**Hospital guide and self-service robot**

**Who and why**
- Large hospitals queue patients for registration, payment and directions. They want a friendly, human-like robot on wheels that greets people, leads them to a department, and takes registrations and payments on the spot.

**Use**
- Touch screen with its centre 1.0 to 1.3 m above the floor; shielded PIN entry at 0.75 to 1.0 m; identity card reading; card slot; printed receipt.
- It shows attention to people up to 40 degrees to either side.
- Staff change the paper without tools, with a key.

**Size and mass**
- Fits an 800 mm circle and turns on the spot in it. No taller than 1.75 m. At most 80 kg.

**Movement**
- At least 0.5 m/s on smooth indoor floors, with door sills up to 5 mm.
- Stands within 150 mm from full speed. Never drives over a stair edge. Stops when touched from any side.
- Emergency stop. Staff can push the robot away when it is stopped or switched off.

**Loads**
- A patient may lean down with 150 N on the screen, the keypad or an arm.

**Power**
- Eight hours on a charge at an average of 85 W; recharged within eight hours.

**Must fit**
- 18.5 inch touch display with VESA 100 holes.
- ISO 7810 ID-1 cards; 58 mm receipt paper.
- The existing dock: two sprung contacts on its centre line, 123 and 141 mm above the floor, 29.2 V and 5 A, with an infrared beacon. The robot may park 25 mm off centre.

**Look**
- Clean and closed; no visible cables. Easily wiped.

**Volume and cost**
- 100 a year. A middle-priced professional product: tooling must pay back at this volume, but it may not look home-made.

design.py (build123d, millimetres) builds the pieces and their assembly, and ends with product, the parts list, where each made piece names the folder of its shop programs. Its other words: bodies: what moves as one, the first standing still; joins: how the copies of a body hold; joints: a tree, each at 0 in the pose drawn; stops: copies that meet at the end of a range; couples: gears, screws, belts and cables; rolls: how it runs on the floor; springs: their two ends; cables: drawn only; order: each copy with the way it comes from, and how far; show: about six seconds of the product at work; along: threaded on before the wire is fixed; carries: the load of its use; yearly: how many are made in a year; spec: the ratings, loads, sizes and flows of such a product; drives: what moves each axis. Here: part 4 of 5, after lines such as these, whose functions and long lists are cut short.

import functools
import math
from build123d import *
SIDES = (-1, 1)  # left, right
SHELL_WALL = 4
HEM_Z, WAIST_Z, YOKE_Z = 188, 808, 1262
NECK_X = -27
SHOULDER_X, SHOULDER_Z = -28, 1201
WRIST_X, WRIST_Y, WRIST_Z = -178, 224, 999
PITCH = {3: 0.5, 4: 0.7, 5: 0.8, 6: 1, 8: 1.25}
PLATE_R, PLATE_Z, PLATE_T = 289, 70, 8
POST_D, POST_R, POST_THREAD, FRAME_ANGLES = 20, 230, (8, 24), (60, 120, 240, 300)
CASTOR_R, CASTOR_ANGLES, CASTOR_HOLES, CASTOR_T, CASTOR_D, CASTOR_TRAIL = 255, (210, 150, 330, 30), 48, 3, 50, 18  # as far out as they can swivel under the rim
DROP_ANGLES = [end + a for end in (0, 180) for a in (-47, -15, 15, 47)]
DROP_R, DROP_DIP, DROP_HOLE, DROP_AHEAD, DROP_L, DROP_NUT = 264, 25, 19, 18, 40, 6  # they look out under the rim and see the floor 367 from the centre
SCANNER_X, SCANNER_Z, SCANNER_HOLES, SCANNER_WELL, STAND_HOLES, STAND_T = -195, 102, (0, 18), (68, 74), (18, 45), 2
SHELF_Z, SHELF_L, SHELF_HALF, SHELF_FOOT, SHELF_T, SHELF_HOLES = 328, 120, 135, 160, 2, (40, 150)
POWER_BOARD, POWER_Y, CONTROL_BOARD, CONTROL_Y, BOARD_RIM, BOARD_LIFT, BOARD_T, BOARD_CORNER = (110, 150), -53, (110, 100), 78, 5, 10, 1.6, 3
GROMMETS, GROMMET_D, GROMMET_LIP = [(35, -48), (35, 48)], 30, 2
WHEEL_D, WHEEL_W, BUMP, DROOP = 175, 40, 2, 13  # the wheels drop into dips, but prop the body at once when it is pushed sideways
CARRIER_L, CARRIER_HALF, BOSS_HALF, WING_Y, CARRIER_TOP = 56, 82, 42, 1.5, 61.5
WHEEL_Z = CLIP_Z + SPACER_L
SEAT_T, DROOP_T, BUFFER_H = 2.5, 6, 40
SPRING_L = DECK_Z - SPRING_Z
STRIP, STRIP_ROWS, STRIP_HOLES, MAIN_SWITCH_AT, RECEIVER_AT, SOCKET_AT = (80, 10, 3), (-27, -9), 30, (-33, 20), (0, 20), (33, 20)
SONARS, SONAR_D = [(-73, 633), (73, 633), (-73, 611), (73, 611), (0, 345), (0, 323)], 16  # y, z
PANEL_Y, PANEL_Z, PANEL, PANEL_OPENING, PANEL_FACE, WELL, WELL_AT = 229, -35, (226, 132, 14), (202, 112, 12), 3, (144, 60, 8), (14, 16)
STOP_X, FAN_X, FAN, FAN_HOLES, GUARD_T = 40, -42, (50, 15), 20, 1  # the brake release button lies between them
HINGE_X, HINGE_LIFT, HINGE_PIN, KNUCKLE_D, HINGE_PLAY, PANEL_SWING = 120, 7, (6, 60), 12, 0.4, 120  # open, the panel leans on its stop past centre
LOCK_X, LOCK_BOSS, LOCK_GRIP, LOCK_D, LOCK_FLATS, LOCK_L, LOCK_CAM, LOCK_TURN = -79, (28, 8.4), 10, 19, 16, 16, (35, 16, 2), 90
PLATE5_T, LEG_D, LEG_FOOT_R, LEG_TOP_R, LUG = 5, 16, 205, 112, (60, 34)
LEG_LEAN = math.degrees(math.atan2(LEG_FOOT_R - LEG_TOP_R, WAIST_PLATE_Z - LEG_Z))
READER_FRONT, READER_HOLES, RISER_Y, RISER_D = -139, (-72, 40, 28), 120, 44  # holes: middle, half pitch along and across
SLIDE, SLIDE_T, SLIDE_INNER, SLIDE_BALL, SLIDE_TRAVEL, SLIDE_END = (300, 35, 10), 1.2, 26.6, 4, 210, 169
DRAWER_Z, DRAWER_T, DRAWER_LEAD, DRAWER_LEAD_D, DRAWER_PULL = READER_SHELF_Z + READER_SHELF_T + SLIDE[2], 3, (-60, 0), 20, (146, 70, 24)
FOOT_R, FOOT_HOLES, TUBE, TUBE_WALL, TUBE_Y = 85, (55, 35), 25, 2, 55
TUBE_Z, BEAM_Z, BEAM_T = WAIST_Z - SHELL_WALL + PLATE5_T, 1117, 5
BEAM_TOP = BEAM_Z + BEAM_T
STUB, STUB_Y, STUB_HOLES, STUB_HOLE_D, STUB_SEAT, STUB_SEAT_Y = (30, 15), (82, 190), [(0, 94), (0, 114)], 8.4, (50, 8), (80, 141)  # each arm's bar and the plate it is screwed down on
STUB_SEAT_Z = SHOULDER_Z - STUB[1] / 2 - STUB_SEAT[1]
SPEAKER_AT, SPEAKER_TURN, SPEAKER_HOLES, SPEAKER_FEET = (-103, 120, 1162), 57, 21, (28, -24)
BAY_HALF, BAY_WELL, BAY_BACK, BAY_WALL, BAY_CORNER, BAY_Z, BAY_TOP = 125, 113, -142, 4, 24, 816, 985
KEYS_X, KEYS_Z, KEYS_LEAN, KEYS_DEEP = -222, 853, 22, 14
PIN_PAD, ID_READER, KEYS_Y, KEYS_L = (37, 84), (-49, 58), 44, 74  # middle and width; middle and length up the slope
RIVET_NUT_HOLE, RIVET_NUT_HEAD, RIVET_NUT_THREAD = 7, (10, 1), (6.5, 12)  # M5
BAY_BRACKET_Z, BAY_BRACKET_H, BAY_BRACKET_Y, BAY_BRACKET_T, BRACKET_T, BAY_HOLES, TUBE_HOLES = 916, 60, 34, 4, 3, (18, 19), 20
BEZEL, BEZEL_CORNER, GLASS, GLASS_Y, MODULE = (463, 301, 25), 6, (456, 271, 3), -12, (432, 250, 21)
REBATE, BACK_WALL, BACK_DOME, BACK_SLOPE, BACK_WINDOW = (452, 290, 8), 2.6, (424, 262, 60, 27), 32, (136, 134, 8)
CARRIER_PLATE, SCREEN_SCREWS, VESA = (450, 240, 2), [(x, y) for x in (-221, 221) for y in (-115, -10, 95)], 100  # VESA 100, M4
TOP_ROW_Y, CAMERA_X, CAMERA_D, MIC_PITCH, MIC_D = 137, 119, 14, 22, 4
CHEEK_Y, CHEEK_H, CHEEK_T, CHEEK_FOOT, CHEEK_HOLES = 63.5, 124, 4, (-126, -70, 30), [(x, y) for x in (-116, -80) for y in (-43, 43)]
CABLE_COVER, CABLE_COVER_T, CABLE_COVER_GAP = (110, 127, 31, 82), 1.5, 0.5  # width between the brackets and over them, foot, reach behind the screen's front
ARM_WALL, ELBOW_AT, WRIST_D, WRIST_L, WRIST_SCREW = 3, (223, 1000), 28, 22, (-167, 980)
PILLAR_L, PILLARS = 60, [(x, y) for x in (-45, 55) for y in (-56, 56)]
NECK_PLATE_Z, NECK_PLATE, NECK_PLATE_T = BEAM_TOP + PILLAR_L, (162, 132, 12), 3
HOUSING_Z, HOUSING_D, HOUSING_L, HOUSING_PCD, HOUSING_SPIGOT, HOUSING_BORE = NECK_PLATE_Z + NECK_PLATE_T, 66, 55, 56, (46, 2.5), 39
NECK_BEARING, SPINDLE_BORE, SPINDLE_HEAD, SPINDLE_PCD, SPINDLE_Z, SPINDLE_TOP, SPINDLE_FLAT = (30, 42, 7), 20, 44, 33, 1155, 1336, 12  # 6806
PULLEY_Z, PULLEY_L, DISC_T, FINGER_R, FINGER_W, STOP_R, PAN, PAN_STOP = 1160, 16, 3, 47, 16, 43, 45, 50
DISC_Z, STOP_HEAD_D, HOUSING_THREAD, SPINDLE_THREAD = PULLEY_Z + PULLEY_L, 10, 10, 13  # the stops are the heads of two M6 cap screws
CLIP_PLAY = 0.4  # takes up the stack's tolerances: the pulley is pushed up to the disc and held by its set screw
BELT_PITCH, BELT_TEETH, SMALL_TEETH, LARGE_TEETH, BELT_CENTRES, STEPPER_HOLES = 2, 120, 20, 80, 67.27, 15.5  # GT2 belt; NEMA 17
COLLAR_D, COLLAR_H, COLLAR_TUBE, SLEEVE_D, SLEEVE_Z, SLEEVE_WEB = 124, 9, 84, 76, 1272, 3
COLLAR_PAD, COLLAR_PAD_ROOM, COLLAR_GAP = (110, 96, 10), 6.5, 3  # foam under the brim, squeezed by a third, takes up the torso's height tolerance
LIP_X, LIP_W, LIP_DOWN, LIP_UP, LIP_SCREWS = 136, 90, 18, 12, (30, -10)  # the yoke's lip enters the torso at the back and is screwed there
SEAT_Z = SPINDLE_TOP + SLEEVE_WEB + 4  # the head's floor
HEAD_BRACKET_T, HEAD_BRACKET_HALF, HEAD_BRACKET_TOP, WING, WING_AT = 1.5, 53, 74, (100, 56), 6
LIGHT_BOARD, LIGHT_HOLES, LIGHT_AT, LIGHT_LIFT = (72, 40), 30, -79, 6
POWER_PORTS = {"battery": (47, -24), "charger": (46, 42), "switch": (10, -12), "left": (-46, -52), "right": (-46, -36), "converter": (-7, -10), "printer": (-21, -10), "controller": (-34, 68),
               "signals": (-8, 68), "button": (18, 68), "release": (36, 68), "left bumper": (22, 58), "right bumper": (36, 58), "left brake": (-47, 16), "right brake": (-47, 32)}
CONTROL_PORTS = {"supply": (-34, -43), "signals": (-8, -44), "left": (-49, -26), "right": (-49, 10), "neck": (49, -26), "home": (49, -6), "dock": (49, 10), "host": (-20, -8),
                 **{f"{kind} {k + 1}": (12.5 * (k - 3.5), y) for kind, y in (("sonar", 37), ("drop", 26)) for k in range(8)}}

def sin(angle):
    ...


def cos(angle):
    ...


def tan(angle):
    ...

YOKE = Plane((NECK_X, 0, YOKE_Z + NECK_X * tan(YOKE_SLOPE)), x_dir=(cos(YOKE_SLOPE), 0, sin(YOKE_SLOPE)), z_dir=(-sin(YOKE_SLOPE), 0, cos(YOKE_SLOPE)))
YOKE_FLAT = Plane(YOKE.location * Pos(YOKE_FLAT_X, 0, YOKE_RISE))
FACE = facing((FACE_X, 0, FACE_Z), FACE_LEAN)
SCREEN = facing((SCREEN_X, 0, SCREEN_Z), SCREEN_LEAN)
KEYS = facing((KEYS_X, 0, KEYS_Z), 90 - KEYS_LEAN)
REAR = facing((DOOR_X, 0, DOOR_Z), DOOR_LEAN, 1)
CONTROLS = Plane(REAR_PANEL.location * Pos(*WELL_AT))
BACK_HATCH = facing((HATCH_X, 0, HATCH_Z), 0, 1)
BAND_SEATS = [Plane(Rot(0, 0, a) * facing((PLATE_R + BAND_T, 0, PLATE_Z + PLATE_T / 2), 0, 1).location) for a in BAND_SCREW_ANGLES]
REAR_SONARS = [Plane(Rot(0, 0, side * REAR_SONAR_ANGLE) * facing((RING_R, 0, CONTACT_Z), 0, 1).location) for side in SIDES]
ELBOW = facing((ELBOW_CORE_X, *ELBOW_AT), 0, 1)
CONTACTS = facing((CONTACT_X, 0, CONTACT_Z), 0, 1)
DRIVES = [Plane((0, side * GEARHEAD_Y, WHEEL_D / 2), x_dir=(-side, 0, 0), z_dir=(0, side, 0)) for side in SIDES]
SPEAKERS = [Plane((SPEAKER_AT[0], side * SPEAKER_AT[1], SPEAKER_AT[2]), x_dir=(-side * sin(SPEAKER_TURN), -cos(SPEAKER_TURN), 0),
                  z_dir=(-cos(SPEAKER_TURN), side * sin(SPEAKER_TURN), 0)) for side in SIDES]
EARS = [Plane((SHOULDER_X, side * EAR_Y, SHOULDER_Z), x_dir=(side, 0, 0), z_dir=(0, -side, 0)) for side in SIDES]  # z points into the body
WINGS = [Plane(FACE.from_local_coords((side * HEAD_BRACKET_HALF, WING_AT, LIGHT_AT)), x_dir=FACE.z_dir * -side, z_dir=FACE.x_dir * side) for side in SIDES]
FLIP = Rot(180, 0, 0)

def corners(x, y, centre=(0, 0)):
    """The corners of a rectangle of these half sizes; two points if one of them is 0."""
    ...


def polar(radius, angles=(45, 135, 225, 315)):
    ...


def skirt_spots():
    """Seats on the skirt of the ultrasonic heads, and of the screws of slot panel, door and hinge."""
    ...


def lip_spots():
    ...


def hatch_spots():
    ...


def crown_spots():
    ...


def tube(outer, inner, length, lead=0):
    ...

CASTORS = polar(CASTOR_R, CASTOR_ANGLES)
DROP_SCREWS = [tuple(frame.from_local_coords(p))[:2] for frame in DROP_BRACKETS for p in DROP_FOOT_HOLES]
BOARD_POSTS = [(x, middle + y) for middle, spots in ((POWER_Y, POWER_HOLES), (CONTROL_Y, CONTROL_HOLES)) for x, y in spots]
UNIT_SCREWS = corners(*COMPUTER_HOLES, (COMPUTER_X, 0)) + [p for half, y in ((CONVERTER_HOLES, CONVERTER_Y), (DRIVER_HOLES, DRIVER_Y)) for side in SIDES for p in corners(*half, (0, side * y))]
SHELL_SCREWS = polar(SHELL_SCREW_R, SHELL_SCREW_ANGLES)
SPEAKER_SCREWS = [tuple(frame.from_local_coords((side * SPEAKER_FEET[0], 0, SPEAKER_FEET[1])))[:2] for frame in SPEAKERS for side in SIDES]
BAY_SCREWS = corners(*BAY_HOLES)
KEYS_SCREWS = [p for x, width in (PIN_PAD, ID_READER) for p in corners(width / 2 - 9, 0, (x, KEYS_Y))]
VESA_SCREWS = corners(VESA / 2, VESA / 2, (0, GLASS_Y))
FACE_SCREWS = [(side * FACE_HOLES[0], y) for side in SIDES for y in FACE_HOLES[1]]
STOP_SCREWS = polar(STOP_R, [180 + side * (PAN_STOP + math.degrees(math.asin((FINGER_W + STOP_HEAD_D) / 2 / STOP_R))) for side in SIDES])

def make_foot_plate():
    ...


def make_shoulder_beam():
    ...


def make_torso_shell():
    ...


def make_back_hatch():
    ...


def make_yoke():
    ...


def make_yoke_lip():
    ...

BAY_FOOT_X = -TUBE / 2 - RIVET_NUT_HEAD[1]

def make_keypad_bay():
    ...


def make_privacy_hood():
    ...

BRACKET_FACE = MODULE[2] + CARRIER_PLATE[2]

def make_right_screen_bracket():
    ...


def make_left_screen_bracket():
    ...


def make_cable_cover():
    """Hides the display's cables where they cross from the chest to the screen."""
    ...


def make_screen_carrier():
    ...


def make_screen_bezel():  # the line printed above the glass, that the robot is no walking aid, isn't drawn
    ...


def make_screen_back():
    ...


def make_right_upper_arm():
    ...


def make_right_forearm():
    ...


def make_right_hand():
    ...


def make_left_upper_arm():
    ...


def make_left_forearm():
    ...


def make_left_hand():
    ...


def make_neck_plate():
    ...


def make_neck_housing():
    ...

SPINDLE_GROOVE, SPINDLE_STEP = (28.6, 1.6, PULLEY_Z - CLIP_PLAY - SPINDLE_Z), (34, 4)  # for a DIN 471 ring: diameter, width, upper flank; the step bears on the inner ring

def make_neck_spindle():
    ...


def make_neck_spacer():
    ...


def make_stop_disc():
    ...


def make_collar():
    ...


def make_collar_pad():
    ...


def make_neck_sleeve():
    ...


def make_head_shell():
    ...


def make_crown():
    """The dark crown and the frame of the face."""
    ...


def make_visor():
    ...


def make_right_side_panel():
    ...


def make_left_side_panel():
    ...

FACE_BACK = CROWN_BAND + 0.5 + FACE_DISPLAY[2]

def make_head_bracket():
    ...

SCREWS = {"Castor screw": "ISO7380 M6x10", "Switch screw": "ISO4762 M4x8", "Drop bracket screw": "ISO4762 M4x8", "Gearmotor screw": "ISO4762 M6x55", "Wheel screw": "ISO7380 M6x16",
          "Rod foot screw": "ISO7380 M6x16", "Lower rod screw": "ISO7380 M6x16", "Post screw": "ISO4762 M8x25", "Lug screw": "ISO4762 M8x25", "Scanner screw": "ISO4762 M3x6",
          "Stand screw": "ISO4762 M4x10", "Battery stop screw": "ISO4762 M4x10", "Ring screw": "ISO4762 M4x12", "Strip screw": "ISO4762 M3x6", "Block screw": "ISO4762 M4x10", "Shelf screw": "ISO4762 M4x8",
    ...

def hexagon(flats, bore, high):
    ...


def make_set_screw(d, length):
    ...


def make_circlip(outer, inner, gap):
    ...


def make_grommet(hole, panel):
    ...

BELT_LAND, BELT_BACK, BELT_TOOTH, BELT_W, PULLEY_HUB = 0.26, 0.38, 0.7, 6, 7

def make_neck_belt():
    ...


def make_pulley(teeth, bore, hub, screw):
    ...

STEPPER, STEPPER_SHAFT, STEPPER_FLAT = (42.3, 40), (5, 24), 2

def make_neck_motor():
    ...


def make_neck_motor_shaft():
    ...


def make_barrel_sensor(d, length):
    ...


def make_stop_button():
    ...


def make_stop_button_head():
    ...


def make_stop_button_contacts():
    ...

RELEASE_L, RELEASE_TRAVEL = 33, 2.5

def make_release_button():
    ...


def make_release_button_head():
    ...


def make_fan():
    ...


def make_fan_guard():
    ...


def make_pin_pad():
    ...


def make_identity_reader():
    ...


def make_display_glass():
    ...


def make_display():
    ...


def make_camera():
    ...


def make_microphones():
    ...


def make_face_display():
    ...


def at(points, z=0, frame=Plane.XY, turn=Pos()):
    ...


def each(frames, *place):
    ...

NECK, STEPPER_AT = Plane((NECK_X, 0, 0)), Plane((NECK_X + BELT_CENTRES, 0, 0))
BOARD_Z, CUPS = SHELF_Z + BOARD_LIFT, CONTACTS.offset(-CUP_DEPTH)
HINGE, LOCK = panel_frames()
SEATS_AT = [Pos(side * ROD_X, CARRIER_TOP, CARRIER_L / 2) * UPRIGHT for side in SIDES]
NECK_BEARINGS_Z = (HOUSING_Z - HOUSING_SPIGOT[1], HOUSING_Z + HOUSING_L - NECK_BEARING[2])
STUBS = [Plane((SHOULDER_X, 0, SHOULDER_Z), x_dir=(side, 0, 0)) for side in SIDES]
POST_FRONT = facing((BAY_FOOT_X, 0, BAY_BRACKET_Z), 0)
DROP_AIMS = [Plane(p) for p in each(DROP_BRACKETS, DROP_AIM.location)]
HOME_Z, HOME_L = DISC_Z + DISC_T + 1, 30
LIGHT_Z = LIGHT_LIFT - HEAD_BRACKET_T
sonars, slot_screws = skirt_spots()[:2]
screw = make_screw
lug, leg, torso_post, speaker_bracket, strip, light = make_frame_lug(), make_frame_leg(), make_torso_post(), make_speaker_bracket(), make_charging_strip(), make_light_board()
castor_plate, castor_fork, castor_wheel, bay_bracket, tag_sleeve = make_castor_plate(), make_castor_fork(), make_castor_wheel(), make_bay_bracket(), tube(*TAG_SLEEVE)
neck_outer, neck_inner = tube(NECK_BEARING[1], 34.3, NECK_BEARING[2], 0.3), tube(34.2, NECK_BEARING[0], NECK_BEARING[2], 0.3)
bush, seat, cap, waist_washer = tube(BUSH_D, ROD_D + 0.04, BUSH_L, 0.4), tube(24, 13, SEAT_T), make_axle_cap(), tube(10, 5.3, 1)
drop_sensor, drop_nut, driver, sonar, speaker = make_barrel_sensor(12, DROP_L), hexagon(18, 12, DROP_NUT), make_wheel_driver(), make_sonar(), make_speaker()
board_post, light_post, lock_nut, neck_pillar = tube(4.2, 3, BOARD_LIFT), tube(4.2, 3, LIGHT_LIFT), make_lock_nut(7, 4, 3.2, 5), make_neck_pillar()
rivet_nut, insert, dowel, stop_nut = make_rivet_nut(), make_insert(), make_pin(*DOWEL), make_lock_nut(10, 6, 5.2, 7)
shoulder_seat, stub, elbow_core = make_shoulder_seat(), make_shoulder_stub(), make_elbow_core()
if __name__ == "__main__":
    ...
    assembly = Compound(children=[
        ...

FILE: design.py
        CONTROLS.location * make_release_button(),  # Release button-1
        CONTROLS.location * make_release_button_head(),  # Release button head-1
        CONTROLS.location * Pos(0, 0, -PANEL_FACE) * FLIP * hexagon(18, 16, 3),  # Release button nut-1
        CONTROLS.location * Pos(STOP_X, 0) * make_stop_button(),  # Stop button-1
        CONTROLS.location * Pos(STOP_X, 0) * make_stop_button_head(),  # Stop button head-1
        CONTROLS.location * Pos(STOP_X, 0, -PANEL_FACE - 6) * tube(29, 22, 6),  # Stop button nut-1
        CONTROLS.location * Pos(STOP_X, 0) * make_stop_button_contacts(),  # Stop button contacts-1
        CONTROLS.location * Pos(FAN_X, 0, -PANEL_FACE) * make_fan(),  # Fan-1
        CONTROLS.location * Pos(FAN_X, 0, -PANEL_FACE - FAN[1] - GUARD_T) * make_fan_guard(),  # Fan guard-1
        *[p * screw("Fan screw") for p in at(corners(FAN_HOLES, FAN_HOLES, (FAN_X, 0)), 0, CONTROLS)],  # Fan screw
        *[p * lock_nut for p in at(corners(FAN_HOLES, FAN_HOLES, (FAN_X, 0)), -PANEL_FACE - FAN[1] - GUARD_T, CONTROLS, FLIP)],  # Fan nut
        Pos() * make_torso_shell(),  # Torso shell-1
        BACK_HATCH.location * make_back_hatch(),  # Back hatch-1
        *[p * waist_washer for p in at(SHELL_SCREWS, WAIST_Z + SHELL_WALL)],  # Waist washer
        *[p * screw("Waist screw") for p in at(SHELL_SCREWS, WAIST_Z + SHELL_WALL + 1)],  # Waist screw
        Pos(0, 0, TUBE_Z - PLATE5_T) * make_foot_plate(),  # Foot plate-1
        *[p * torso_post for p in at(corners(0, TUBE_Y), TUBE_Z)],  # Torso post
        Pos(0, 0, BEAM_Z) * make_shoulder_beam(),  # Shoulder beam-1
        *[p * shoulder_seat for p in each(STUBS, Pos(0, 0, STUB_SEAT_Z - SHOULDER_Z))],  # Shoulder seat
        *[p * rivet_nut for p in at(corners(TUBE_Y, TUBE_HOLES), -RIVET_NUT_HEAD[1], POST_FRONT)],  # Rivet nut
        *[p * screw("Foot screw") for p in at(corners(*FOOT_HOLES), TUBE_Z)],  # Foot screw
        *[p * speaker_bracket for p in each(SPEAKERS, Pos())],  # Speaker bracket
        *[p * speaker for p in each(SPEAKERS, Pos())],  # Speaker
        *[p * screw("Speaker screw") for p in each(SPEAKERS, *at(corners(SPEAKER_HOLES, SPEAKER_HOLES), 2))],  # Speaker screw
        *[p * screw("Speaker bracket screw") for p in at(SPEAKER_SCREWS, BEAM_TOP + BRACKET_T)],  # Speaker bracket screw
        *[p * bay_bracket for p in each([POST_FRONT], Pos(), Rot(0, 0, 180))],  # Bay bracket
        *[p * screw("Bay bracket screw") for p in at(corners(TUBE_Y, TUBE_HOLES), BAY_BRACKET_T, POST_FRONT)],  # Bay bracket screw
        Pos() * make_keypad_bay(),  # Keypad bay-1
        KEYS.location * Pos(PIN_PAD[0], KEYS_Y) * make_pin_pad(),  # PIN pad-1
        KEYS.location * Pos(ID_READER[0], KEYS_Y) * make_identity_reader(),  # Identity reader-1
        *[p * screw("Keypad screw") for p in at(KEYS_SCREWS, -KEYS_DEEP - BAY_WALL, KEYS, FLIP)],  # Keypad screw
        *[p * screw("Bay screw") for p in at(BAY_SCREWS, BAY_FOOT_X - BAY_BACK, POST_FRONT)],  # Bay screw
        KEYS.location * make_privacy_hood(),  # Privacy hood-1
        SCREEN.location * make_screen_bezel(),  # Screen bezel-1
        SCREEN.location * make_display(),  # Touch display-1
        SCREEN.location * make_display_glass(),  # Touch display glass-1
        SCREEN.location * Pos(CAMERA_X, TOP_ROW_Y) * make_camera(),  # Camera-1
        SCREEN.location * Pos(0, TOP_ROW_Y) * make_microphones(),  # Microphone array-1
        SCREEN.location * Pos(0, 0, -BRACKET_FACE) * make_screen_carrier(),  # Screen carrier-1
        SCREEN.location * Location((0, 0, -BRACKET_FACE), (0, 180, 0)) * make_screen_back(),  # Screen back-1
        *[p * screw("Screen back screw") for p in at(SCREEN_SCREWS, -BRACKET_FACE - BACK_WALL, SCREEN, FLIP)],  # Screen back screw
        Pos() * make_left_screen_bracket(),  # Left screen bracket-1
        Pos() * make_right_screen_bracket(),  # Right screen bracket-1
        SCREEN.location * make_cable_cover(),  # Cable cover-1
        *[p * screw("Display screw") for x, y in VESA_SCREWS for p in at([(x, y)], -BRACKET_FACE - CHEEK_T - CABLE_COVER_T * (y > 0), SCREEN, FLIP)],  # Display screw
        *[p * screw("Screen bracket screw") for p in at(CHEEK_HOLES, BEAM_TOP + CHEEK_T)],  # Screen bracket screw
        Pos() * make_left_upper_arm(),  # Left upper arm-1
        Pos() * make_left_forearm(),  # Left forearm-1
        Pos() * make_left_hand(),  # Left hand-1
        Pos() * make_right_upper_arm(),  # Right upper arm-1
        Pos() * make_right_forearm(),  # Right forearm-1
        Pos() * make_right_hand(),  # Right hand-1
        *[p * screw("Wrist screw") for p in at(corners(0, WRIST_Y, (WRIST_SCREW[0], 0)), WRIST_SCREW[1], turn=FLIP)],  # Wrist screw
        *[Pos(0, (side - 1) * ELBOW_AT[0]) * ELBOW.location * elbow_core for side in SIDES],  # Elbow core
        *[p * stub for p in each(STUBS, Pos())],  # Shoulder stub
        *[p * screw("Shoulder screw") for p in each(STUBS, *at(STUB_HOLES, STUB[1] / 2))],  # Shoulder screw
        *[p * neck_pillar for p in at(PILLARS, BEAM_TOP)],  # Neck pillar
        Pos(NECK_X, 0, NECK_PLATE_Z) * make_neck_plate(),  # Neck plate-1
        *[p * screw("Neck plate screw") for p in at(PILLARS, HOUSING_Z)],  # Neck plate screw
        Pos(NECK_X, 0, HOUSING_Z) * make_neck_housing(),  # Neck housing-1
        *[p * screw("Housing screw") for p in at(polar(HOUSING_PCD / 2), NECK_PLATE_Z, NECK, FLIP)],  # Housing screw
        *[Pos(NECK_X, 0, z) * neck_outer for z in NECK_BEARINGS_Z],  # Neck bearing outer ring
        *[Pos(NECK_X, 0, z) * neck_inner for z in NECK_BEARINGS_Z],  # Neck bearing inner ring
        Pos(NECK_X, 0, SPINDLE_Z) * make_neck_spindle(),  # Neck spindle-1
        Pos(NECK_X, 0, DISC_Z + DISC_T) * make_neck_spacer(),  # Neck spacer-1
        Pos(NECK_X, 0, DISC_Z) * make_stop_disc(),  # Stop disc-1
        Pos(NECK_X, 0, PULLEY_Z) * make_pulley(LARGE_TEETH, NECK_BEARING[0], 44, 4),  # Neck pulley-1
        Location((NECK_X + SPINDLE_FLAT + 10, 0, PULLEY_Z + PULLEY_HUB / 2), (0, 90, 0)) * make_set_screw(4, 10),  # Neck pulley screw-1
        Pos(NECK_X, 0, PULLEY_Z - CLIP_PLAY - 1.5) * make_circlip(35.6, SPINDLE_GROOVE[0], 4.2),  # Shaft circlip-1
        *[p * screw("Stop screw") for p in at(STOP_SCREWS, NECK_PLATE_Z, NECK, FLIP)],  # Stop screw
        *[p * stop_nut for p in at(STOP_SCREWS, HOUSING_Z, NECK)],  # Stop nut
        Pos(NECK_X - STOP_R, 0, HOME_Z) * make_barrel_sensor(8, HOME_L),  # Home sensor-1
        Pos(NECK_X - STOP_R, 0, HOUSING_Z) * hexagon(13, 8, 4),  # Home sensor nut-1
        Pos(NECK_X + BELT_CENTRES, 0, HOUSING_Z) * make_neck_motor(),  # Neck motor-1
        Pos(NECK_X + BELT_CENTRES, 0, HOUSING_Z) * make_neck_motor_shaft(),  # Neck motor shaft-1
        *[p * screw("Neck motor screw") for p in at(corners(STEPPER_HOLES, STEPPER_HOLES), NECK_PLATE_Z, STEPPER_AT, FLIP)],  # Neck motor screw
        Pos(NECK_X + BELT_CENTRES, 0, PULLEY_Z) * make_pulley(SMALL_TEETH, STEPPER_SHAFT[0], 16, 3),  # Motor pulley-1
        Location((NECK_X + BELT_CENTRES + STEPPER_FLAT + 5, 0, PULLEY_Z + PULLEY_HUB / 2), (0, 90, 0)) * make_set_screw(3, 5),  # Motor pulley screw-1
        Pos(NECK_X, 0, PULLEY_Z + PULLEY_HUB + 1.5) * make_neck_belt(),  # Neck belt-1
        YOKE.location * make_yoke(),  # Yoke-1
        YOKE.location * make_yoke_lip(),  # Yoke lip-1
        *[p * screw("Yoke screw") for p in each(lip_spots(), Pos())],  # Yoke screw
        YOKE_FLAT.location * Pos(0, 0, (COLLAR_PAD_ROOM - COLLAR_PAD[2]) / 2) * make_collar_pad(),  # Collar pad-1
        Pos() * make_collar(),  # Collar-1
        *[p * screw("Collar screw") for p in at(polar(HOUSING_PCD / 2), HOUSING_Z + HOUSING_L + 4, NECK)],  # Collar screw
        Pos(NECK_X, 0, SLEEVE_Z) * make_neck_sleeve(),  # Neck sleeve-1
        Pos() * make_head_shell(),  # Head shell-1
        Pos() * make_left_side_panel(),  # Left side panel-1
        Pos() * make_right_side_panel(),  # Right side panel-1
        Pos() * make_head_bracket(),  # Head bracket-1
        *[p * screw("Head screw") for p in at(polar(SPINDLE_PCD / 2), SEAT_Z + HEAD_BRACKET_T, NECK)],  # Head screw
        Pos(NECK_X, 0, SEAT_Z + HEAD_BRACKET_T) * make_grommet(SPINDLE_BORE, HEAD_BRACKET_T),  # Cable bush-1
        FACE.location * make_face_display(),  # Face display-1
        *[p * screw("Face screw") for p in at(FACE_SCREWS, -FACE_BACK - HEAD_BRACKET_T, FACE, FLIP)],  # Face screw
        *[p * light_post for p in each(WINGS, *at(corners(LIGHT_HOLES, 0), -HEAD_BRACKET_T))],  # Light standoff
        *[p * light for p in each(WINGS, Pos(0, 0, LIGHT_Z))],  # Light board
        *[p * screw("Light screw") for p in each(WINGS, *at(corners(LIGHT_HOLES, 0), LIGHT_Z + BOARD_T))],  # Light screw
        Pos() * make_crown(),  # Crown-1
        *[p * screw("Crown screw") for p in each(crown_spots(), Pos())],  # Crown screw
        FACE.location * make_visor(),  # Visor-1
    ])


# ------------------------------------------------------------------ product: pieces
WHITE, BLUE, ALUMINIUM, STEEL = "#f1f2f0 paint", "#14348f paint", "aluminium 6061-T6", "mild steel S235"
MADE = {
    (ALUMINIUM, "aluminium"): ["Base plate", "Rod foot", "Deck post", "Wheel carrier", "Neck housing", "Neck spindle", "Neck spacer", "Shoulder stub", "Elbow core"],
    ("aluminium 5052-H32", "aluminium"): ["Head bracket", "Rim band", "Drawer"], ("aluminium 5052-H32", WHITE): ["Cable cover"],
    (STEEL, "zinc steel"): ["Deck", "Drop sensor bracket", "Battery stop", "Battery clamp", "Scanner stand", "Electronics shelf", "Speaker bracket", "Bay bracket", "Left screen bracket", "Right screen bracket", "Screen carrier", "Neck plate", "Stop disc", "Axle spacer", "Axle cap"],
    (STEEL, "dark grey paint"): ["Frame lug", "Frame leg", "Lower hoop", "Upper hoop", "Reader shelf", "Waist plate", "Foot plate", "Torso post", "Shoulder beam", "Shoulder seat"],
    ("steel C45", "blackened steel"): ["Axle"], ("hardened shaft steel", "ground steel"): ["Guide rod"], ("spring steel", "blackened steel"): ["Wheel spring"],
    ("brass C260", "nickel"): ["Charging strip"], ("rubber", "black rubber"): ["Droop pad"], ("foam", "black rubber"): ["Battery pad", "Collar pad"],
    ("FR4", "green"): ["Power board", "Controller board", "Light board"],
    ("PA6", WHITE): ["Base ring", "Skirt", "Torso shell"], ("PVC", "#14348f plastic"): ["Bumper rim"], ("ABS", WHITE): ["Service door", "Yoke", "Screen back", "Screen bezel"],
    ("PA12", WHITE): ["Contact block", "Rear panel", "Hinge leaf", "Back hatch", "Left hand", "Right hand"], ("PA12", "white plastic"): ["Yoke lip"],
    ("resin", WHITE): ["Keypad bay", "Head shell", "Left upper arm", "Left forearm", "Right upper arm", "Right forearm"],
    ("PA12", BLUE): ["Slot panel", "Collar", "Neck sleeve"], ("resin", "#141214 paint"): ["Crown"], ("resin", "#0f25b4 plastic"): ["Left side panel", "Right side panel"],
    ("PC", "#3a2c2a clear plastic"): ["Visor"], ("PC", "#232c44 plastic"): ["Scanner window"], ("PC", "#3c3c44 clear plastic"): ["Privacy hood"]}


def thread(d, start, end, male=False, pitch=None):
    return {"male": male, "d": d, "pitch": pitch or PITCH[d], "from": list(start), "to": list(end)}


def taps(points, d, z, depth):
    return [thread(d, (x, y, z), (x, y, z + depth)) for x, y in points]


def unit(bought, *parts):
    """The parts of one bought unit: name, material, finish, grams and threads of each."""
    return {name: {"bought": bought, "material": material, "finish": finish, "grams": grams, **({"threads": threads} if threads else {})} for name, material, finish, grams, *threads in parts}


BLACK = "black plastic"
pieces = {name: {"folder": name.lower().replace(" ", "_"), "material": material, "finish": finish} for (material, finish), names in MADE.items() for name in names}
pieces |= {name: {"bought": bought} for name, bought in (SCREWS | {
    "Wheel bearing outer ring": "BEARING 6202", "Wheel bearing inner ring": "BEARING 6202", "Spring seat": "ISO7089 M12", "Band screw": "ISO10642 M3x10", "Drop sensor nut": "ISO4035 M12x1",
    "Home sensor nut": "ISO4035 M8x1", "Fan nut": "ISO10511 M4", "Stop nut": "ISO7040 M6", "Board standoff": "STANDOFF M3x10", "Light standoff": "STANDOFF M3x6", "Drawer nut": "ISO10511 M4",
    "Waist dowel": "ISO2338 5x16", "Hinge pin": "ISO2338 6x60", "Neck pulley screw": "ISO4026 M4x10", "Motor pulley screw": "ISO4026 M3x5"}).items()}
for parts in (
        unit("plate castor with 50 mm rubber wheel, 70 high, four M6 on 48, 40 kg", ("Castor plate", "zinc steel", "zinc steel", 105), ("Castor fork", "zinc steel", "zinc steel", 93), ("Castor wheel", "rubber", "grey", 33)),
        unit("brushless gear motor 24 V 60 W 3000 rpm, 80 mm gearhead 50:1, with spring-applied brake 24 V 0.12 N m and encoder", ("Gearmotor", "die-cast aluminium", "dark grey paint", 2400), ("Gearmotor shaft", "steel", "ground steel", 25)),
        unit("drive wheel 175 x 40, polyurethane on aluminium, bore 15 with keyway, 120 kg", ("Wheel hub", "aluminium", "aluminium", 560), ("Tyre", "polyurethane rubber", "grey", 290)),
        unit("parallel key DIN6885 A 5 x 5 x 25, steel C45", ("Wheel key", "steel C45", "bright steel", 4.7)),
        unit("blind rivet nut M5, flat head, sheet 0.5-3, steel", ("Rivet nut", "zinc steel", "zinc steel", 2, thread(5, *[(0, 0, -z) for z in RIVET_NUT_THREAD]))),
        unit("bore circlip DIN 472 35 x 1.5, groove 37 x 1.6", ("Bore circlip", "spring steel", "blackened steel", 3.3)),
        unit("shaft circlip DIN 471 30 x 1.5, groove 28.6 x 1.6", ("Shaft circlip", "spring steel", "blackened steel", 3.2)),
        unit("linear ball bush 12 x 21 x 57, long, 657 N", ("Ball bush", "bearing steel", "ground steel", 80)),
        unit("hard polyurethane bump stop 30 x 40, 90 Shore A, M8 stud 20 mm", ("Bump stop", "polyurethane rubber", "black rubber", 52, thread(8, (0, 0, 0), (0, 0, -20), True))),
        unit("self-adhesive rubber pad 18 x 10", ("Drawer pad", "rubber", "black rubber", 3)),
        unit("socket cap screw M5 x 16 with captive washer", ("Waist screw", "zinc steel", "zinc steel", 4, thread(5, (0, 0, -2), (0, 0, -16), True)), ("Waist washer", "zinc steel", "zinc steel", 0.4)),
        *[unit("knurled brass heat-set insert M4, 4 long, for a 5.6 hole", (name, "brass", "brass", 0.5, *taps([(0, 0)], 4, 0, -SHELL_WALL))) for name in ("Cover insert", "Block insert")],
        unit("partial-extension ball slide 35 x 300, opens 210, 20 kg", ("Slide fixed rail", "zinc steel", "zinc steel", 128), ("Slide moving rail", "zinc steel", "zinc steel", 97)),
        unit("quarter-turn cam lock with key, barrel M19 x 1, 16 long, round-nosed cam 35", ("Cam lock barrel", "zinc die-cast", "chrome", 17.6, thread(LOCK_D, (0, 0, 0), (0, 0, -LOCK_L), True, 1)), ("Cam lock plug", "zinc die-cast", "zinc steel", 22.5),
             ("Cam lock nut", "zinc steel", "zinc steel", 3.2, thread(LOCK_D, (0, 0, 0), (0, 0, 3), False, 1))),
        unit("snap-in nylon cable bush for a 30 mm hole, 4 mm panel", ("Grommet", "pa6", BLACK, 1.4)),
        unit("snap-in nylon cable bush for a 44 mm hole, 5 mm panel", ("Riser grommet", "pa6", BLACK, 2.3)),
        unit("snap-in nylon cable bush for a 16 mm hole, 8 mm panel", ("Bumper lead grommet", "pa6", BLACK, 0.9)),
        unit("snap-in nylon cable bush for a 20 mm hole, 3 mm panel", ("Drawer grommet", "pa6", BLACK, 0.8)),
        unit("snap-in nylon cable bush for a 20 mm hole, 1.5 mm panel", ("Cable bush", "pa6", BLACK, 0.7)),
        unit("pressure-wave switch for safety edges, opens at 0.5 mbar, normally closed contact 0.5 A, 4 mm spigot", ("Bumper switch", "pbt", BLACK, 30)),
        unit("brass tube connector 4 x 24", ("Hose nipple", "brass", "brass", 1.6)),
        unit("nickel-plated brass spacer sleeve 3.2 x 4, 3 long", ("Tag sleeve", "brass", "nickel", 0.12)),
        unit("silicone hose 4 x 6, cut to length", ("Bumper hose", "silicone", "grey", 1.7)),
        unit("infrared time-of-flight drop sensor, range 400, 10 ms, barrel M12 x 1, 5 V, analogue output", ("Drop sensor", "brass", "nickel", 22, thread(12, (0, 0, 0), (0, 0, DROP_L), True, 1))),
        unit("inductive home sensor, barrel M8 x 1, 5 V", ("Home sensor", "brass", "nickel", 9, thread(8, (0, 0, 0), (0, 0, HOME_L), True, 1))),
        unit("ultrasonic range sensor, snap-in head for a 16 mm hole, 5 V, analogue output", ("Ultrasonic sensor", "abs", "dark grey plastic", 7)),
        unit("infrared sensor for the dock's beacon, snap-in head for a 16 mm hole, 5 V", ("Dock receiver", "abs", BLACK, 6)),
        unit("laser scanner 270 degrees 20 m, 905 nm, 5 V 2.5 W, USB", ("Laser scanner", "pc", BLACK, 130, *taps(corners(*SCANNER_HOLES), 3, 0, 6))),
        unit("lithium iron phosphate battery pack 25.6 V 30 Ah, with protection board, thermistor, 30 A fuse and carrying strap", ("Battery", "abs", BLACK, 6300)),
        unit("passively cooled industrial computer 12 V 25 W, with audio amplifier and current-limited 12 V outputs", ("Computer", "aluminium", "dark grey paint", 1500)),
        unit("brushless motor driver 24 V 10 A, with encoder input", ("Wheel driver", "aluminium", "dark grey paint", 220)),
        unit("DC converter 24 V to 12 V 10 A, fused", ("Converter", "aluminium", "aluminium", 290)),
        unit("buck-boost DC converter 18-36 V to 24 V 4 A, fused", ("Printer converter", "aluminium", "aluminium", 280)),
        unit("momentary push button switch with changeover contact 3 A, barrel M16 x 1", ("Release button", "stainless steel 304", "stainless steel", 13.7, thread(16, (0, 0, 0), (0, 0, -15), True, 1)),
             ("Release button head", "stainless steel 304", "stainless steel", 2.3), ("Release button nut", "brass", "nickel", 2.4, thread(16, (0, 0, 0), (0, 0, 3), False, 1))),
        unit("snap-in rocker switch 16 A for a 23 mm hole", ("Main switch", "pa6", BLACK, 6), ("Main switch rocker", "pc", BLACK, 2.5)),
        unit("two-pole charging socket 7 A, M16 x 1", ("Charging socket", "zinc alloy", "nickel", 12, thread(16, (0, 0, 0), (0, 0, 11.5), True, 1)),
             ("Charging socket nut", "brass", "nickel", 1.4, thread(16, (0, 0, 0), (0, 0, 2), False, 1))),
        unit("mushroom emergency stop switch, latching, two normally closed contacts 10 A", ("Stop button", "pa6", BLACK, 14, thread(22, (0, 0, -0.5), (0, 0, -13), True, 1.5)), ("Stop button head", "pa6", "red plastic", 14),
             ("Stop button nut", "pa6", "grey plastic", 4, thread(22, (0, 0, 0), (0, 0, 6), False, 1.5)), ("Stop button contacts", "pa6", "grey plastic", 28)),
        unit("axial fan 50 x 50 x 15, 12 V 1.5 W, 21 m3/h", ("Fan", "pbt", BLACK, 31)),
        unit("steel finger guard, 50 mm, four holes on 40", ("Fan guard", "zinc steel", "zinc steel", 6)),
        unit("thermal receipt printer 58 mm, 24 V, with cutter and roll", ("Receipt printer", "steel", "dark grey paint", 750, *taps(corners(*READER_HOLES[1:], (READER_HOLES[0] - READER_FRONT, 0)), 4, 0, 9))),
        unit("motorised card reader, USB 5 V", ("Card reader", "steel", "dark grey paint", 480, *taps(corners(*READER_HOLES[1:], (READER_HOLES[0] - READER_FRONT, 0)), 4, 0, 9))),
        unit("encrypting PIN pad, 16 keys, USB 5 V", ("PIN pad", "stainless steel", "#4a4a52 paint", 420, *taps(corners(PIN_PAD[1] / 2 - 9, 0), 3, -KEYS_DEEP, 8))),
        unit("contactless identity card reader, USB 5 V", ("Identity reader", "abs", BLACK, 90, *taps(corners(ID_READER[1] / 2 - 9, 0), 3, -KEYS_DEEP, 8))),
        unit("2 inch loudspeaker 4 ohm 5 W", ("Speaker", "steel", BLACK, 110)),
        unit("open-frame touch display 18.5 inch, 12 V 22 W, with USB hub", ("Touch display", "steel", "zinc steel", 2300, *taps(VESA_SCREWS, 4, -MODULE[2], 8)), ("Touch display glass", "glass", "#16191d paint", 930)),
        unit("camera module 2 megapixel, USB 5 V", ("Camera", "abs", BLACK, 9)),
        unit("microphone array, 3 capsules, USB 5 V", ("Microphone array", "FR4", BLACK, 8)),
        unit("face display 8 inch, 12 V 5 W, with player board and two lamp outputs", ("Face display", "glass", "#c8a58c paint", 260, *taps(FACE_SCREWS, 3, -FACE_BACK, 5))),
        unit("brass hexagon pillar M5, 60 long, with stud", ("Neck pillar", "brass", "brass", 28, thread(5, (0, 0, 0), (0, 0, -8), True), *taps([(0, 0)], 5, PILLAR_L, -10))),
        unit("thin section bearing 30 x 42 x 7, radial, 2.9 kN", ("Neck bearing outer ring", "bearing steel", "ground steel", 15), ("Neck bearing inner ring", "bearing steel", "ground steel", 10)),
        unit("stepper motor, 42 mm frame, 1.2 A 0.42 N m, with plug", ("Neck motor", "steel", "black paint", 276, *taps(corners(STEPPER_HOLES, STEPPER_HOLES), 3, 0, 4.5)), ("Neck motor shaft", "steel", "ground steel", 4)),
        unit("timing pulley GT2, 80 teeth, 6 mm belt, bore 30", ("Neck pulley", "aluminium 6061", "aluminium", 48, thread(4, (NECK_BEARING[0] / 2, 0, PULLEY_HUB / 2), (22, 0, PULLEY_HUB / 2)))),
        unit("timing pulley GT2, 20 teeth, 6 mm belt, bore 5", ("Motor pulley", "aluminium 6061", "aluminium", 6, thread(3, (STEPPER_SHAFT[0] / 2, 0, PULLEY_HUB / 2), (8, 0, PULLEY_HUB / 2)))),
        unit("timing belt round-tooth 2 mm, 6 wide, endless, 240 long, 120 teeth", ("Neck belt", "rubber", "black rubber", 1.8))):
    pieces |= parts
for name in ("Scanner window", "Neck belt", "Bore circlip", "Shaft circlip"):
    pieces[name]["flexible"] = True


# ------------------------------------------------------------------ product: bodies, joins and order
def named(name, *numbers):
    return [f"{name}-{k}" for k in numbers or (1,)]


def every(name, count):
    return named(name, *range(1, count + 1))


def share(name, k, count):
    """The copies that belong to the k-th of several like units, each of which has so many."""
    return named(name, *range((k - 1) * count + 1, k * count + 1))


def first(*names):
    return [f"{name}-1" for name in names]


def joined(kind, copies, other):
    return [[copy, other, kind] for copy in copies]


def put(copies, way=None, travel=30):
    return {"put": copies} | ({"from": list(way), "travel": travel} if way else {})


def group(name, steps, way, travel):
    return [{"group": name, "steps": steps}, put([f"@{name}"], way, travel)]


UP, DOWN, FRONT, BACK = Vector(0, 0, 1), Vector(0, 0, -1), Vector(-1, 0, 0), Vector(1, 0, 0)
HANDS = {1: "left", 2: "right"}
bodies = {"frame": first("Base plate"), "neck rotor": first("Neck motor shaft", "Motor pulley", "Motor pulley screw"), "stop button": first("Stop button head"), "rocker": first("Main switch rocker"),
          "release button": first("Release button head"), "lock": first("Cam lock plug"),
          "panel": first("Rear panel", "Stop button", "Stop button nut", "Stop button contacts", "Release button", "Release button nut", "Fan", "Fan guard", "Cam lock barrel", "Cam lock nut", "Drawer pad")
          + every("Fan screw", 4) + every("Fan nut", 4),
          "drawer": first("Drawer", "Drawer grommet", "Receipt printer", "Card reader") + every("Slide moving rail", 2) + every("Drawer screw", 4) + every("Drawer nut", 4) + every("Reader screw", 8),
          "head": first("Neck spindle", "Neck spacer", "Stop disc", "Neck pulley", "Neck pulley screw", "Shaft circlip", "Neck sleeve", "Head shell", "Left side panel", "Right side panel", "Head bracket",
                        "Cable bush", "Face display", "Crown", "Visor") + every("Neck bearing inner ring", 2) + every("Light board", 2) + every("Crown screw", 2)
          + [copy for name in ("Head screw", "Face screw", "Light standoff", "Light screw") for copy in every(name, 4)]}
joints = [{"name": "head pan", "type": "hinge", "on": "frame", "moves": "head", "at": [NECK_X, 0, HOUSING_Z], "axis": list(UP), "range": [-PAN, PAN]},
          {"name": "neck rotor", "type": "hinge", "on": "frame", "moves": "neck rotor", "at": [NECK_X + BELT_CENTRES, 0, HOUSING_Z], "axis": list(UP)},
          {"name": "rear panel", "type": "hinge", "on": "frame", "moves": "panel", "at": list(HINGE.origin), "axis": list(HINGE.y_dir), "range": [0, PANEL_SWING], "after": {"lock": LOCK_TURN}, "holds_by": "hand"},
          {"name": "lock", "type": "hinge", "on": "panel", "moves": "lock", "at": list(LOCK.origin), "axis": list(-LOCK.z_dir), "range": [0, LOCK_TURN], "holds_by": first("Cam lock plug", "Cam lock barrel")},
          {"name": "drawer", "type": "slide", "on": "frame", "moves": "drawer", "at": [SLIDE_END, 0, DRAWER_Z - SLIDE[2] / 2], "axis": list(BACK), "range": [0, SLIDE_TRAVEL],
           "after": {"lock": LOCK_TURN, "rear panel": PANEL_SWING}},
          {"name": "brake release", "type": "slide", "on": "panel", "moves": "release button", "at": list(CONTROLS.origin), "axis": list(-CONTROLS.z_dir), "range": [0, RELEASE_TRAVEL],
           "holds_by": first("Release button head", "Release button")},
          {"name": "stop", "type": "slide", "on": "panel", "moves": "stop button", "at": list(CONTROLS.from_local_coords((STOP_X, 0, 39))), "axis": list(-CONTROLS.z_dir), "range": [0, 5],
           "holds_by": first("Stop button head", "Stop button")},
          {"name": "main switch", "type": "hinge", "on": "frame", "moves": "rocker", "at": list(CUPS.from_local_coords(MAIN_SWITCH_AT)), "axis": list(-CONTACTS.x_dir), "range": [0, 20],
           "holds_by": first("Main switch rocker", "Main switch")}]
drives = [{"joint": "head pan", "by": first("Neck motor", "Neck motor shaft"), "rated": 0.66, "peak": 1.3, "speed": 60}]  # rated: the belt's 26 N on the 80-tooth pulley
stops = [{"joint": "rear panel", "at": PANEL_SWING, "between": first("Rear panel", "Hinge leaf")}]
joins, springs, wheels = [], [], []

# The brakes slow it at 2 m/s2, which leaves all castors on the floor: with 50 ms of delay it stands 105 mm on from 0.55 m/s, and the drop sensors lead the castors by 130 or more on any heading.
for k, hand in HANDS.items():
    drive = DRIVES[k - 1]
    bodies[f"{hand} carrier"] = ([f"{name}-{k}" for name in ("Wheel carrier", "Bore circlip", "Gearmotor", "Bump stop")] + share("Gearmotor screw", k, 4)
                                 + [copy for name in ("Wheel bearing outer ring", "Ball bush", "Spring seat") for copy in share(name, k, 2)])
    bodies[f"{hand} wheel"] = ([f"{name}-{k}" for name in ("Axle", "Wheel key", "Wheel hub", "Tyre", "Axle cap", "Wheel screw", "Gearmotor shaft")]
                               + share("Wheel bearing inner ring", k, 2) + share("Axle spacer", k, 2))
    joints += [{"name": f"{hand} springing", "type": "slide", "on": "frame", "moves": f"{hand} carrier", "at": list(drive.from_local_coords((0, 0, CARRIER_L / 2))), "axis": list(UP), "range": [-DROOP, BUMP]},
               {"name": f"{hand} wheel", "type": "hinge", "on": f"{hand} carrier", "moves": f"{hand} wheel", "at": list(drive.from_local_coords((0, 0, WHEEL_Z))), "axis": [0, -1, 0]}]
    drives += [{"joint": f"{hand} wheel", "by": [f"Gearmotor-{k}", f"Gearmotor shaft-{k}"], "rated": 8.6, "peak": 16, "speed": 360, "brake": True}]
    stops += [{"joint": f"{hand} springing", "at": BUMP, "between": [f"Bump stop-{k}", "Deck-1"]}, {"joint": f"{hand} springing", "at": -DROOP, "between": [f"Wheel carrier-{k}", f"Droop pad-{2 * k}"]}]
    for copy, seat_at in zip(share("Wheel spring", k, 2), each([drive], *SEATS_AT)):
        springs += [{"copy": copy, "from": [f"{hand} carrier", list(seat_at.position + UP * SEAT_T)], "to": ["frame", list(seat_at.position + UP * (SEAT_T + SPRING_L))]}]
    wheels += [[f"{hand} wheel", f"Tyre-{k}"]]
    joins += joined("press", share("Wheel bearing outer ring", k, 2), f"Wheel carrier-{k}") + joined("glue", share("Ball bush", k, 2), f"Wheel carrier-{k}") + joined("snap", [f"Bore circlip-{k}"], f"Wheel carrier-{k}")
    joins += joined("glue", first(f"{hand.title()} upper arm", f"{hand.title()} forearm"), f"Elbow core-{k}") + joined("glue", [f"Shoulder stub-{k}"], f"{hand.title()} upper arm-1")
    joins += joined("weld", [f"Shoulder seat-{k}"], "Shoulder beam-1") + joined("glue", [f"Hose nipple-{k}"], "Bumper rim-1") + joined("press", [f"Hose nipple-{k}", f"Bumper switch-{k}"], f"Bumper hose-{k}")
    joins += joined("crimp", share("Rivet nut", 3 - k, 2), f"Torso post-{k}") + joined("weld", first("Foot plate", "Shoulder beam"), f"Torso post-{k}")  # MIG fillets, as all welds here
for k, (x, y) in enumerate(CASTORS, 1):
    bodies |= {f"castor fork {k}": [f"Castor fork-{k}"], f"castor wheel {k}": [f"Castor wheel-{k}"]}
    joints += [{"name": f"castor swivel {k}", "type": "hinge", "on": "frame", "moves": f"castor fork {k}", "at": [x, y, PLATE_Z], "axis": list(UP)},
               {"name": f"castor wheel {k}", "type": "hinge", "on": f"castor fork {k}", "moves": f"castor wheel {k}", "at": [x + CASTOR_TRAIL, y, CASTOR_D / 2], "axis": [0, -1, 0]}]
    wheels += [[f"castor wheel {k}", f"Castor wheel-{k}"]]
    joins += joined("weld", [f"Frame lug-{k}"] + first("Lower hoop", "Upper hoop", "Reader shelf", "Waist plate"), f"Frame leg-{k}")
joins += joined("press", every("Neck bearing outer ring", 2), "Neck housing-1") + joined("glue", every("Neck bearing inner ring", 2), "Neck spindle-1")
joins += (joined("press", every("Board standoff", len(BOARD_POSTS)), "Electronics shelf-1") + joined("press", every("Light standoff", 4), "Head bracket-1")  # the standoffs clinch into the sheet
          + joined("press", every("Block insert", 4), "Base ring-1") + joined("press", every("Cover insert", 6), "Skirt-1")  # the knurled inserts are melted into the nylon
          + joined("press", named("Cover insert", 7, 8, 9, 10), "Torso shell-1") + joined("press", every("Waist dowel", 4), "Waist plate-1"))
joins += (joined("snap", every("Grommet", len(GROMMETS)), "Deck-1") + joined("snap", every("Bumper lead grommet", 4), "Base plate-1") + joined("snap", ["Riser grommet-1"], "Waist plate-1")
          + joined("snap", ["Riser grommet-2"], "Shoulder beam-1") + joined("snap", first("Cable bush"), "Head bracket-1") + joined("snap", every("Ultrasonic sensor", len(SONARS)), "Skirt-1")
          + joined("snap", named("Ultrasonic sensor", len(SONARS) + 1, len(SONARS) + 2), "Base ring-1") + joined("snap", first("Drawer grommet"), "Drawer-1")
          + joined("snap", first("Main switch", "Dock receiver"), "Contact block-1") + joined("snap", first("Shaft circlip"), "Neck spindle-1"))
joins += ([[f"Droop pad-{k}", f"Rod foot-{k}", "glue"] for k in (1, 2, 3, 4)] + joined("glue", first("Scanner window"), "Base ring-1") + joined("glue", first("Privacy hood"), "Keypad bay-1")
          + joined("glue", first("Left side panel", "Right side panel"), "Head shell-1") + joined("glue", first("Visor"), "Crown-1"))
joins += joined("glue", first("Bumper rim"), "Rim band-1") + joined("glue", first("Yoke lip"), "Yoke-1") + joined("glue", first("Hinge pin"), "Hinge leaf-1")
joins += (joined("glue", every("Battery pad", 2), "Battery clamp-1") + joined("glue", first("Collar pad"), "Yoke-1") + joined("glue", first("Drawer pad"), "Rear panel-1")
          + joined("glue", first("Camera", "Microphone array"), "Screen bezel-1"))  # pads, camera and microphones are stuck on with double-sided tape
# Threadlocker goes on the two set screws and on the screws of wheels, gearmotors, rods, castors and shoulders.


def drive_unit(k):
    """Built on the bench with its rods, which the bushes set parallel; their feet are screwed to the base plate last."""
    out, (inner, outer) = DRIVES[k - 1].z_dir, (2 * k - 1, 2 * k)
    return group(f"{HANDS[k]} drive unit", [
        put([f"Wheel carrier-{k}"]), put(share("Ball bush", k, 2), UP, 60), put([f"Bump stop-{k}"], UP),
        put([f"Wheel bearing outer ring-{inner}", f"Wheel bearing inner ring-{inner}"], out, 40), put([f"Axle-{k}"], -out, 100), put([f"Axle spacer-{inner}"], out, 70),
        put([f"Wheel bearing outer ring-{outer}", f"Wheel bearing inner ring-{outer}"], out, 60), put([f"Bore circlip-{k}"], out, 50), put([f"Axle spacer-{outer}"], out, 50),
        put([f"Wheel key-{k}"], DRIVES[k - 1].x_dir), put([f"Wheel hub-{k}", f"Tyre-{k}"], out, 45), put([f"Axle cap-{k}"], out), put([f"Wheel screw-{k}"], out),
        put([f"Gearmotor-{k}", f"Gearmotor shaft-{k}"], -out), put(share("Gearmotor screw", k, 4), -out, 140),
        put(share("Guide rod", k, 2), DOWN, 140), *[put(share(name, k, 2), DOWN) for name in ("Droop pad", "Rod foot", "Lower rod screw")],
        put(share("Spring seat", k, 2), UP, 60), put(share("Wheel spring", k, 2), UP, 60)], DOWN, 170)


def arm(k):
    side, inward = HANDS[k].title(), EARS[k - 1].z_dir
    return group(f"{HANDS[k]} arm", [put(first(f"{side} upper arm")), put([f"Shoulder stub-{k}"], inward, 60), put([f"Elbow core-{k}"], FRONT, 70), put(first(f"{side} forearm"), FRONT, 100),
                                     put(first(f"{side} hand"), FRONT), put([f"Wrist screw-{k}"], DOWN)], -inward, 120) + [put(share("Shoulder screw", k, 2), UP)]


def drop_sensor_unit(k):
    beam = DROP_AIMS[k - 1].z_dir
    return group(f"drop sensor {k}", [put([f"Drop sensor bracket-{k}"]), put([f"Drop sensor-{k}"], beam), put([f"Drop sensor nut-{2 * k - 1}"], beam), put([f"Drop sensor nut-{2 * k}"], -beam)], DOWN, 80)


def on_seats(name, seats, way=1, start=1):
    return [put([f"{name}-{k}"], seat.z_dir * way) for k, seat in enumerate(seats, start)]


sonars, slot_screws, door_screws, hinge_screws = skirt_spots()
leg_ways = [Vector(cos(a) * sin(LEG_LEAN), sin(a) * sin(LEG_LEAN), -cos(LEG_LEAN)) for a in FRAME_ANGLES]
order = [
    put(first("Base plate")), *[put([f"Castor plate-{k}", f"Castor fork-{k}", f"Castor wheel-{k}"], DOWN) for k in (1, 2, 3, 4)], put(every("Castor screw", 16), DOWN, 80),
    put(every("Bumper lead grommet", 4) + every("Deck post", 4) + first("Battery stop"), UP), put(every("Battery stop screw", 2), UP), put(every("Post screw", 4), DOWN),
    put(first("Rim band"), UP, 160), *on_seats("Band screw", BAND_SEATS), put(first("Bumper rim"), UP, 160),
    put(every("Hose nipple", 2), FRONT), put(every("Bumper hose", 2), FRONT), put(every("Bumper switch", 2), FRONT), put(every("Switch screw", 4), DOWN),
    *[step for k in range(len(DROP_ANGLES)) for step in drop_sensor_unit(k + 1)], put(every("Drop bracket screw", len(DROP_SCREWS)), DOWN),
    *group("scanner", [put(first("Scanner stand")), put(first("Laser scanner"), UP), put(every("Scanner screw", 2), DOWN)], DOWN, 120), put(every("Stand screw", 4), DOWN),
    {"group": "contacts", "steps": [put(first("Contact block")), put(every("Charging strip", 2), BACK), put(every("Tag sleeve", 2), FRONT), put(every("Strip screw", 4), FRONT),
                                    put(first("Main switch", "Main switch rocker"), BACK), put(first("Charging socket"), FRONT), put(first("Charging socket nut", "Dock receiver"), BACK)]},
    *group("base ring", [put(first("Base ring")), put(first("Scanner window"), UP, 100), put(every("Block insert", 4), BACK), put(["@contacts"], BACK, 40), put(every("Block screw", 4), BACK),
                         *on_seats("Ultrasonic sensor", REAR_SONARS, start=len(SONARS) + 1)], UP, 130), put(every("Ring screw", 6), UP, 130),
    *group("deck", [put(first("Deck")), put(every("Grommet", 2), UP)], UP, 30),
    put(first("Computer", "Converter", "Printer converter") + every("Wheel driver", 2), UP, 70), put(every("Unit screw", len(UNIT_SCREWS)), UP),
    *group("shelf", [put(first("Electronics shelf")), put(every("Board standoff", len(BOARD_POSTS)), DOWN), put(first("Power board", "Controller board"), UP),
                     put(every("Board screw", len(BOARD_POSTS)), UP)], UP, 70), put(every("Shelf screw", 4), UP),
    {"put": first("Battery"), "path": [list(UP * 205), list(BACK * 230)]},  # by the same way it is changed through the service door, once its clamp is off
    *group("clamp", [put(first("Battery clamp")), put(every("Battery pad", 2), DOWN)], UP, 160), put(every("Clamp screw", 2), UP),
    *group("skirt frame", [put(first("Frame leg")), put(first("Lower hoop"), UP, 500), put(first("Upper hoop"), UP, 300), put(first("Reader shelf"), -leg_ways[0], 140),
                           *[put([f"Frame leg-{k}"], leg_ways[k - 1], 480) for k in (2, 3, 4)], put(first("Waist plate"), UP), put(every("Frame lug", 4), DOWN),
                           put(every("Waist dowel", 4), UP), put(every("Slide fixed rail", 2), BACK, 320), put(every("Slide screw", 4), UP)], UP, 160),
    put(every("Lug screw", 4) + ["Riser grommet-1"], UP), *drive_unit(1), *drive_unit(2), put(every("Rod foot screw", 8), DOWN),
    *group("skirt", [put(first("Skirt")), put(first("Slot panel"), FRONT, 40), *on_seats("Slot panel screw", slot_screws, -1), *on_seats("Cover insert", door_screws + hinge_screws)], UP, 630),
    *on_seats("Ultrasonic sensor", sonars),
    *group("drawer", [put(first("Drawer")), put(every("Slide moving rail", 2), DOWN), put(every("Drawer screw", 4), DOWN), put(every("Drawer nut", 4) + first("Drawer grommet"), UP),
                      put(first("Receipt printer", "Card reader"), UP), put(every("Reader screw", 8), DOWN)], BACK, 340),
    {"group": "rear panel", "steps": [
        put(first("Rear panel")), put(first("Release button", "Release button head"), REAR.z_dir, 60), put(first("Release button nut"), -REAR.z_dir, 40),
        put(first("Stop button", "Stop button head"), REAR.z_dir), put(first("Stop button nut"), -REAR.z_dir), put(first("Stop button contacts"), -REAR.z_dir),
        put(first("Cam lock barrel"), LOCK.z_dir), put(first("Cam lock nut"), -LOCK.z_dir, 12), put(first("Cam lock plug"), -LOCK.z_dir), put(first("Drawer pad"), FRONT),
        put(first("Fan"), -REAR.z_dir), put(first("Fan guard"), -REAR.z_dir), put(every("Fan screw", 4), REAR.z_dir), put(every("Fan nut", 4), -REAR.z_dir),
        put(first("Hinge leaf"), HINGE.x_dir), put(first("Hinge pin"), HINGE.y_dir, 110)]},
    {"put": ["@rear panel"], "path": [list(LOCK.z_dir * 4.5 - LOCK.x_dir * 17.5), list(REAR.z_dir * 90)]},  # its cam is hooked behind the edge of the opening
    *on_seats("Cover screw", hinge_screws, start=5),
    *group("torso shell", [put(first("Torso shell")), *on_seats("Cover insert", hatch_spots(), start=7)], UP, 30), *[put([f"Waist screw-{k}", f"Waist washer-{k}"], UP) for k in (1, 2, 3, 4)],
    *group("torso frame", [put(first("Foot plate")), put(every("Torso post", 2), UP), put(first("Shoulder beam"), UP), put(every("Shoulder seat", 2), UP), put(every("Rivet nut", 4), FRONT)], UP, 520),
    put(every("Foot screw", 4) + ["Riser grommet-2"], UP),
    *[step for k in HANDS for step in group(f"{HANDS[k]} speaker", [put([f"Speaker bracket-{k}"]), put([f"Speaker-{k}"], SPEAKERS[k - 1].z_dir, 40),
                                                                     put(share("Speaker screw", k, 4), SPEAKERS[k - 1].z_dir)], UP, 140)], put(every("Speaker bracket screw", 4), UP),
    put(every("Bay bracket", 2), FRONT, 140), put(every("Bay bracket screw", 4), FRONT),
    *group("keypad bay", [put(first("Keypad bay")), put(first("PIN pad", "Identity reader"), KEYS.z_dir, 16), put(every("Keypad screw", 4), -KEYS.z_dir)], FRONT, 60),
    put(every("Bay screw", 4), FRONT), put(first("Privacy hood"), KEYS.z_dir, 120),
    *group("screen", [put(first("Screen bezel")), put(first("Camera", "Microphone array"), -SCREEN.z_dir), put(first("Touch display", "Touch display glass"), SCREEN.z_dir, 35),
                      put(first("Screen carrier"), -SCREEN.z_dir), put(first("Screen back"), -SCREEN.z_dir), put(every("Screen back screw", 6), -SCREEN.z_dir),
                      put(first("Left screen bracket", "Right screen bracket"), -SCREEN.z_dir, 40), put(first("Cable cover"), -SCREEN.z_dir, 40), put(every("Display screw", 4), -SCREEN.z_dir)], FRONT, 110), put(every("Screen bracket screw", 4), UP),
    *arm(1), *arm(2), put(every("Neck pillar", 4), UP),
    *group("neck", [put(first("Neck housing")), put(first("Neck bearing outer ring", "Neck bearing inner ring"), DOWN), put(["Neck bearing outer ring-2", "Neck bearing inner ring-2"], UP),
                    put(first("Neck plate"), DOWN), put(every("Housing screw", 4) + every("Stop screw", 2), DOWN), put(every("Stop nut", 2), UP), put(first("Neck spindle"), UP, 90), put(first("Neck spacer"), DOWN),
                    put(first("Stop disc"), DOWN), put(first("Neck pulley"), DOWN), put(first("Shaft circlip"), DOWN), put(first("Neck pulley screw"), BACK),
                    put(first("Neck motor", "Neck motor shaft"), UP), put(every("Neck motor screw", 4), DOWN), put(first("Motor pulley"), DOWN), put(first("Motor pulley screw"), BACK),
                    {"put": first("Neck belt"), "in_place": "wound"},  # the endless belt is slipped over the pulleys with the motor slid in
                    put(first("Home sensor"), UP), put(first("Home sensor nut"), UP)], UP, 160), put(every("Neck plate screw", 4), UP),
    {"group": "yoke", "steps": [put(first("Yoke")), put(first("Yoke lip"), -YOKE.x_dir)]}, {"put": ["@yoke"], "path": [list(YOKE.z_dir * (LIP_DOWN + 2)), list(UP * 120)]}, *on_seats("Yoke screw", lip_spots()),
    put(first("Collar pad"), UP, 70), put(first("Collar"), UP, 110), put(every("Collar screw", 4), UP), put(first("Neck sleeve"), UP, 70),
    *group("head shell", [put(first("Head shell")), put(first("Left side panel"), (0, -1, 0)), put(first("Right side panel"), (0, 1, 0))], UP, 50),
    *group("face", [put(first("Head bracket")), *[put(share("Light standoff", k, 2), -WINGS[k - 1].z_dir, 10) for k in HANDS], *[put([f"Light board-{k}"], WINGS[k - 1].z_dir) for k in HANDS],
                    *[put(share("Light screw", k, 2), WINGS[k - 1].z_dir) for k in HANDS], put(first("Face display"), FACE.z_dir), put(every("Face screw", 4), -FACE.z_dir)], FACE.z_dir, 160),
    put(every("Head screw", 4) + first("Cable bush"), UP),
    {"group": "crown", "steps": [put(first("Crown")), put(first("Visor"), FACE.z_dir)]}, {"put": ["@crown"], "path": [list(FACE.z_dir * 24), list(UP * 260)]}, *on_seats("Crown screw", crown_spots()),
    put(first("Back hatch"), BACK, 60), *on_seats("Cover screw", hatch_spots(), start=7), put(first("Service door"), REAR.z_dir, 60), *on_seats("Cover screw", door_screws)]


# ------------------------------------------------------------------ product: cables
def cable(d, colour, *way):
    """A cable along straight runs with rounded corners. A corner given with a body's name moves with that body."""
    owners = [p[0] if isinstance(p, list) else "frame" for p in way]
    spots = [Vector(p[1] if isinstance(p, list) else p) for p in way]
    runs = [b - a for a, b in zip(spots, spots[1:])]
    cuts = [0, *(3.4 * d * tan(a.get_angle(b) / 2) for a, b in zip(runs, runs[1:])), 0]
    through = []
    for k, run in enumerate(runs):
        along, fit = run.normalized(), min(1, run.length / (cuts[k] + cuts[k + 1] + 0.01))
        ends = [(owners[k], spots[k] + along * cuts[k] * fit), (owners[k + 1], spots[k + 1] - along * cuts[k + 1] * fit)]
        through += [[owner, [round(v, 1) for v in p], [round(v, 3) for v in along]] for owner, p in (ends if (ends[1][1] - ends[0][1]).length > 2 else ends[-1:] if k else ends[:1])]
    return {"d": d, "finish": f"{colour} plastic", "through": through}


def plug(frame, spot, rise, body=None):
    """A socket's mouth, and the first corner in front of it."""
    ends = [frame.from_local_coords((*spot, z)) for z in (0, rise)]
    return [[body, p] for p in ends] if body else ends


def power(name, rise=36):
    return plug(Plane((0, POWER_Y, BOARD_Z + BOARD_T)), POWER_PORTS[name], rise)


def control(name, rise=36):
    return plug(Plane((0, CONTROL_Y, BOARD_Z + BOARD_T)), CONTROL_PORTS[name], rise)


LANE_X, LANE_Z = SHELF_L / 2 + 7, (SHELF_Z - 22, SHELF_Z + 66)  # cables pass the shelf before and behind it, between these heights


def past_shelf(way, y):
    return [(way * LANE_X, y, z) for z in LANE_Z]
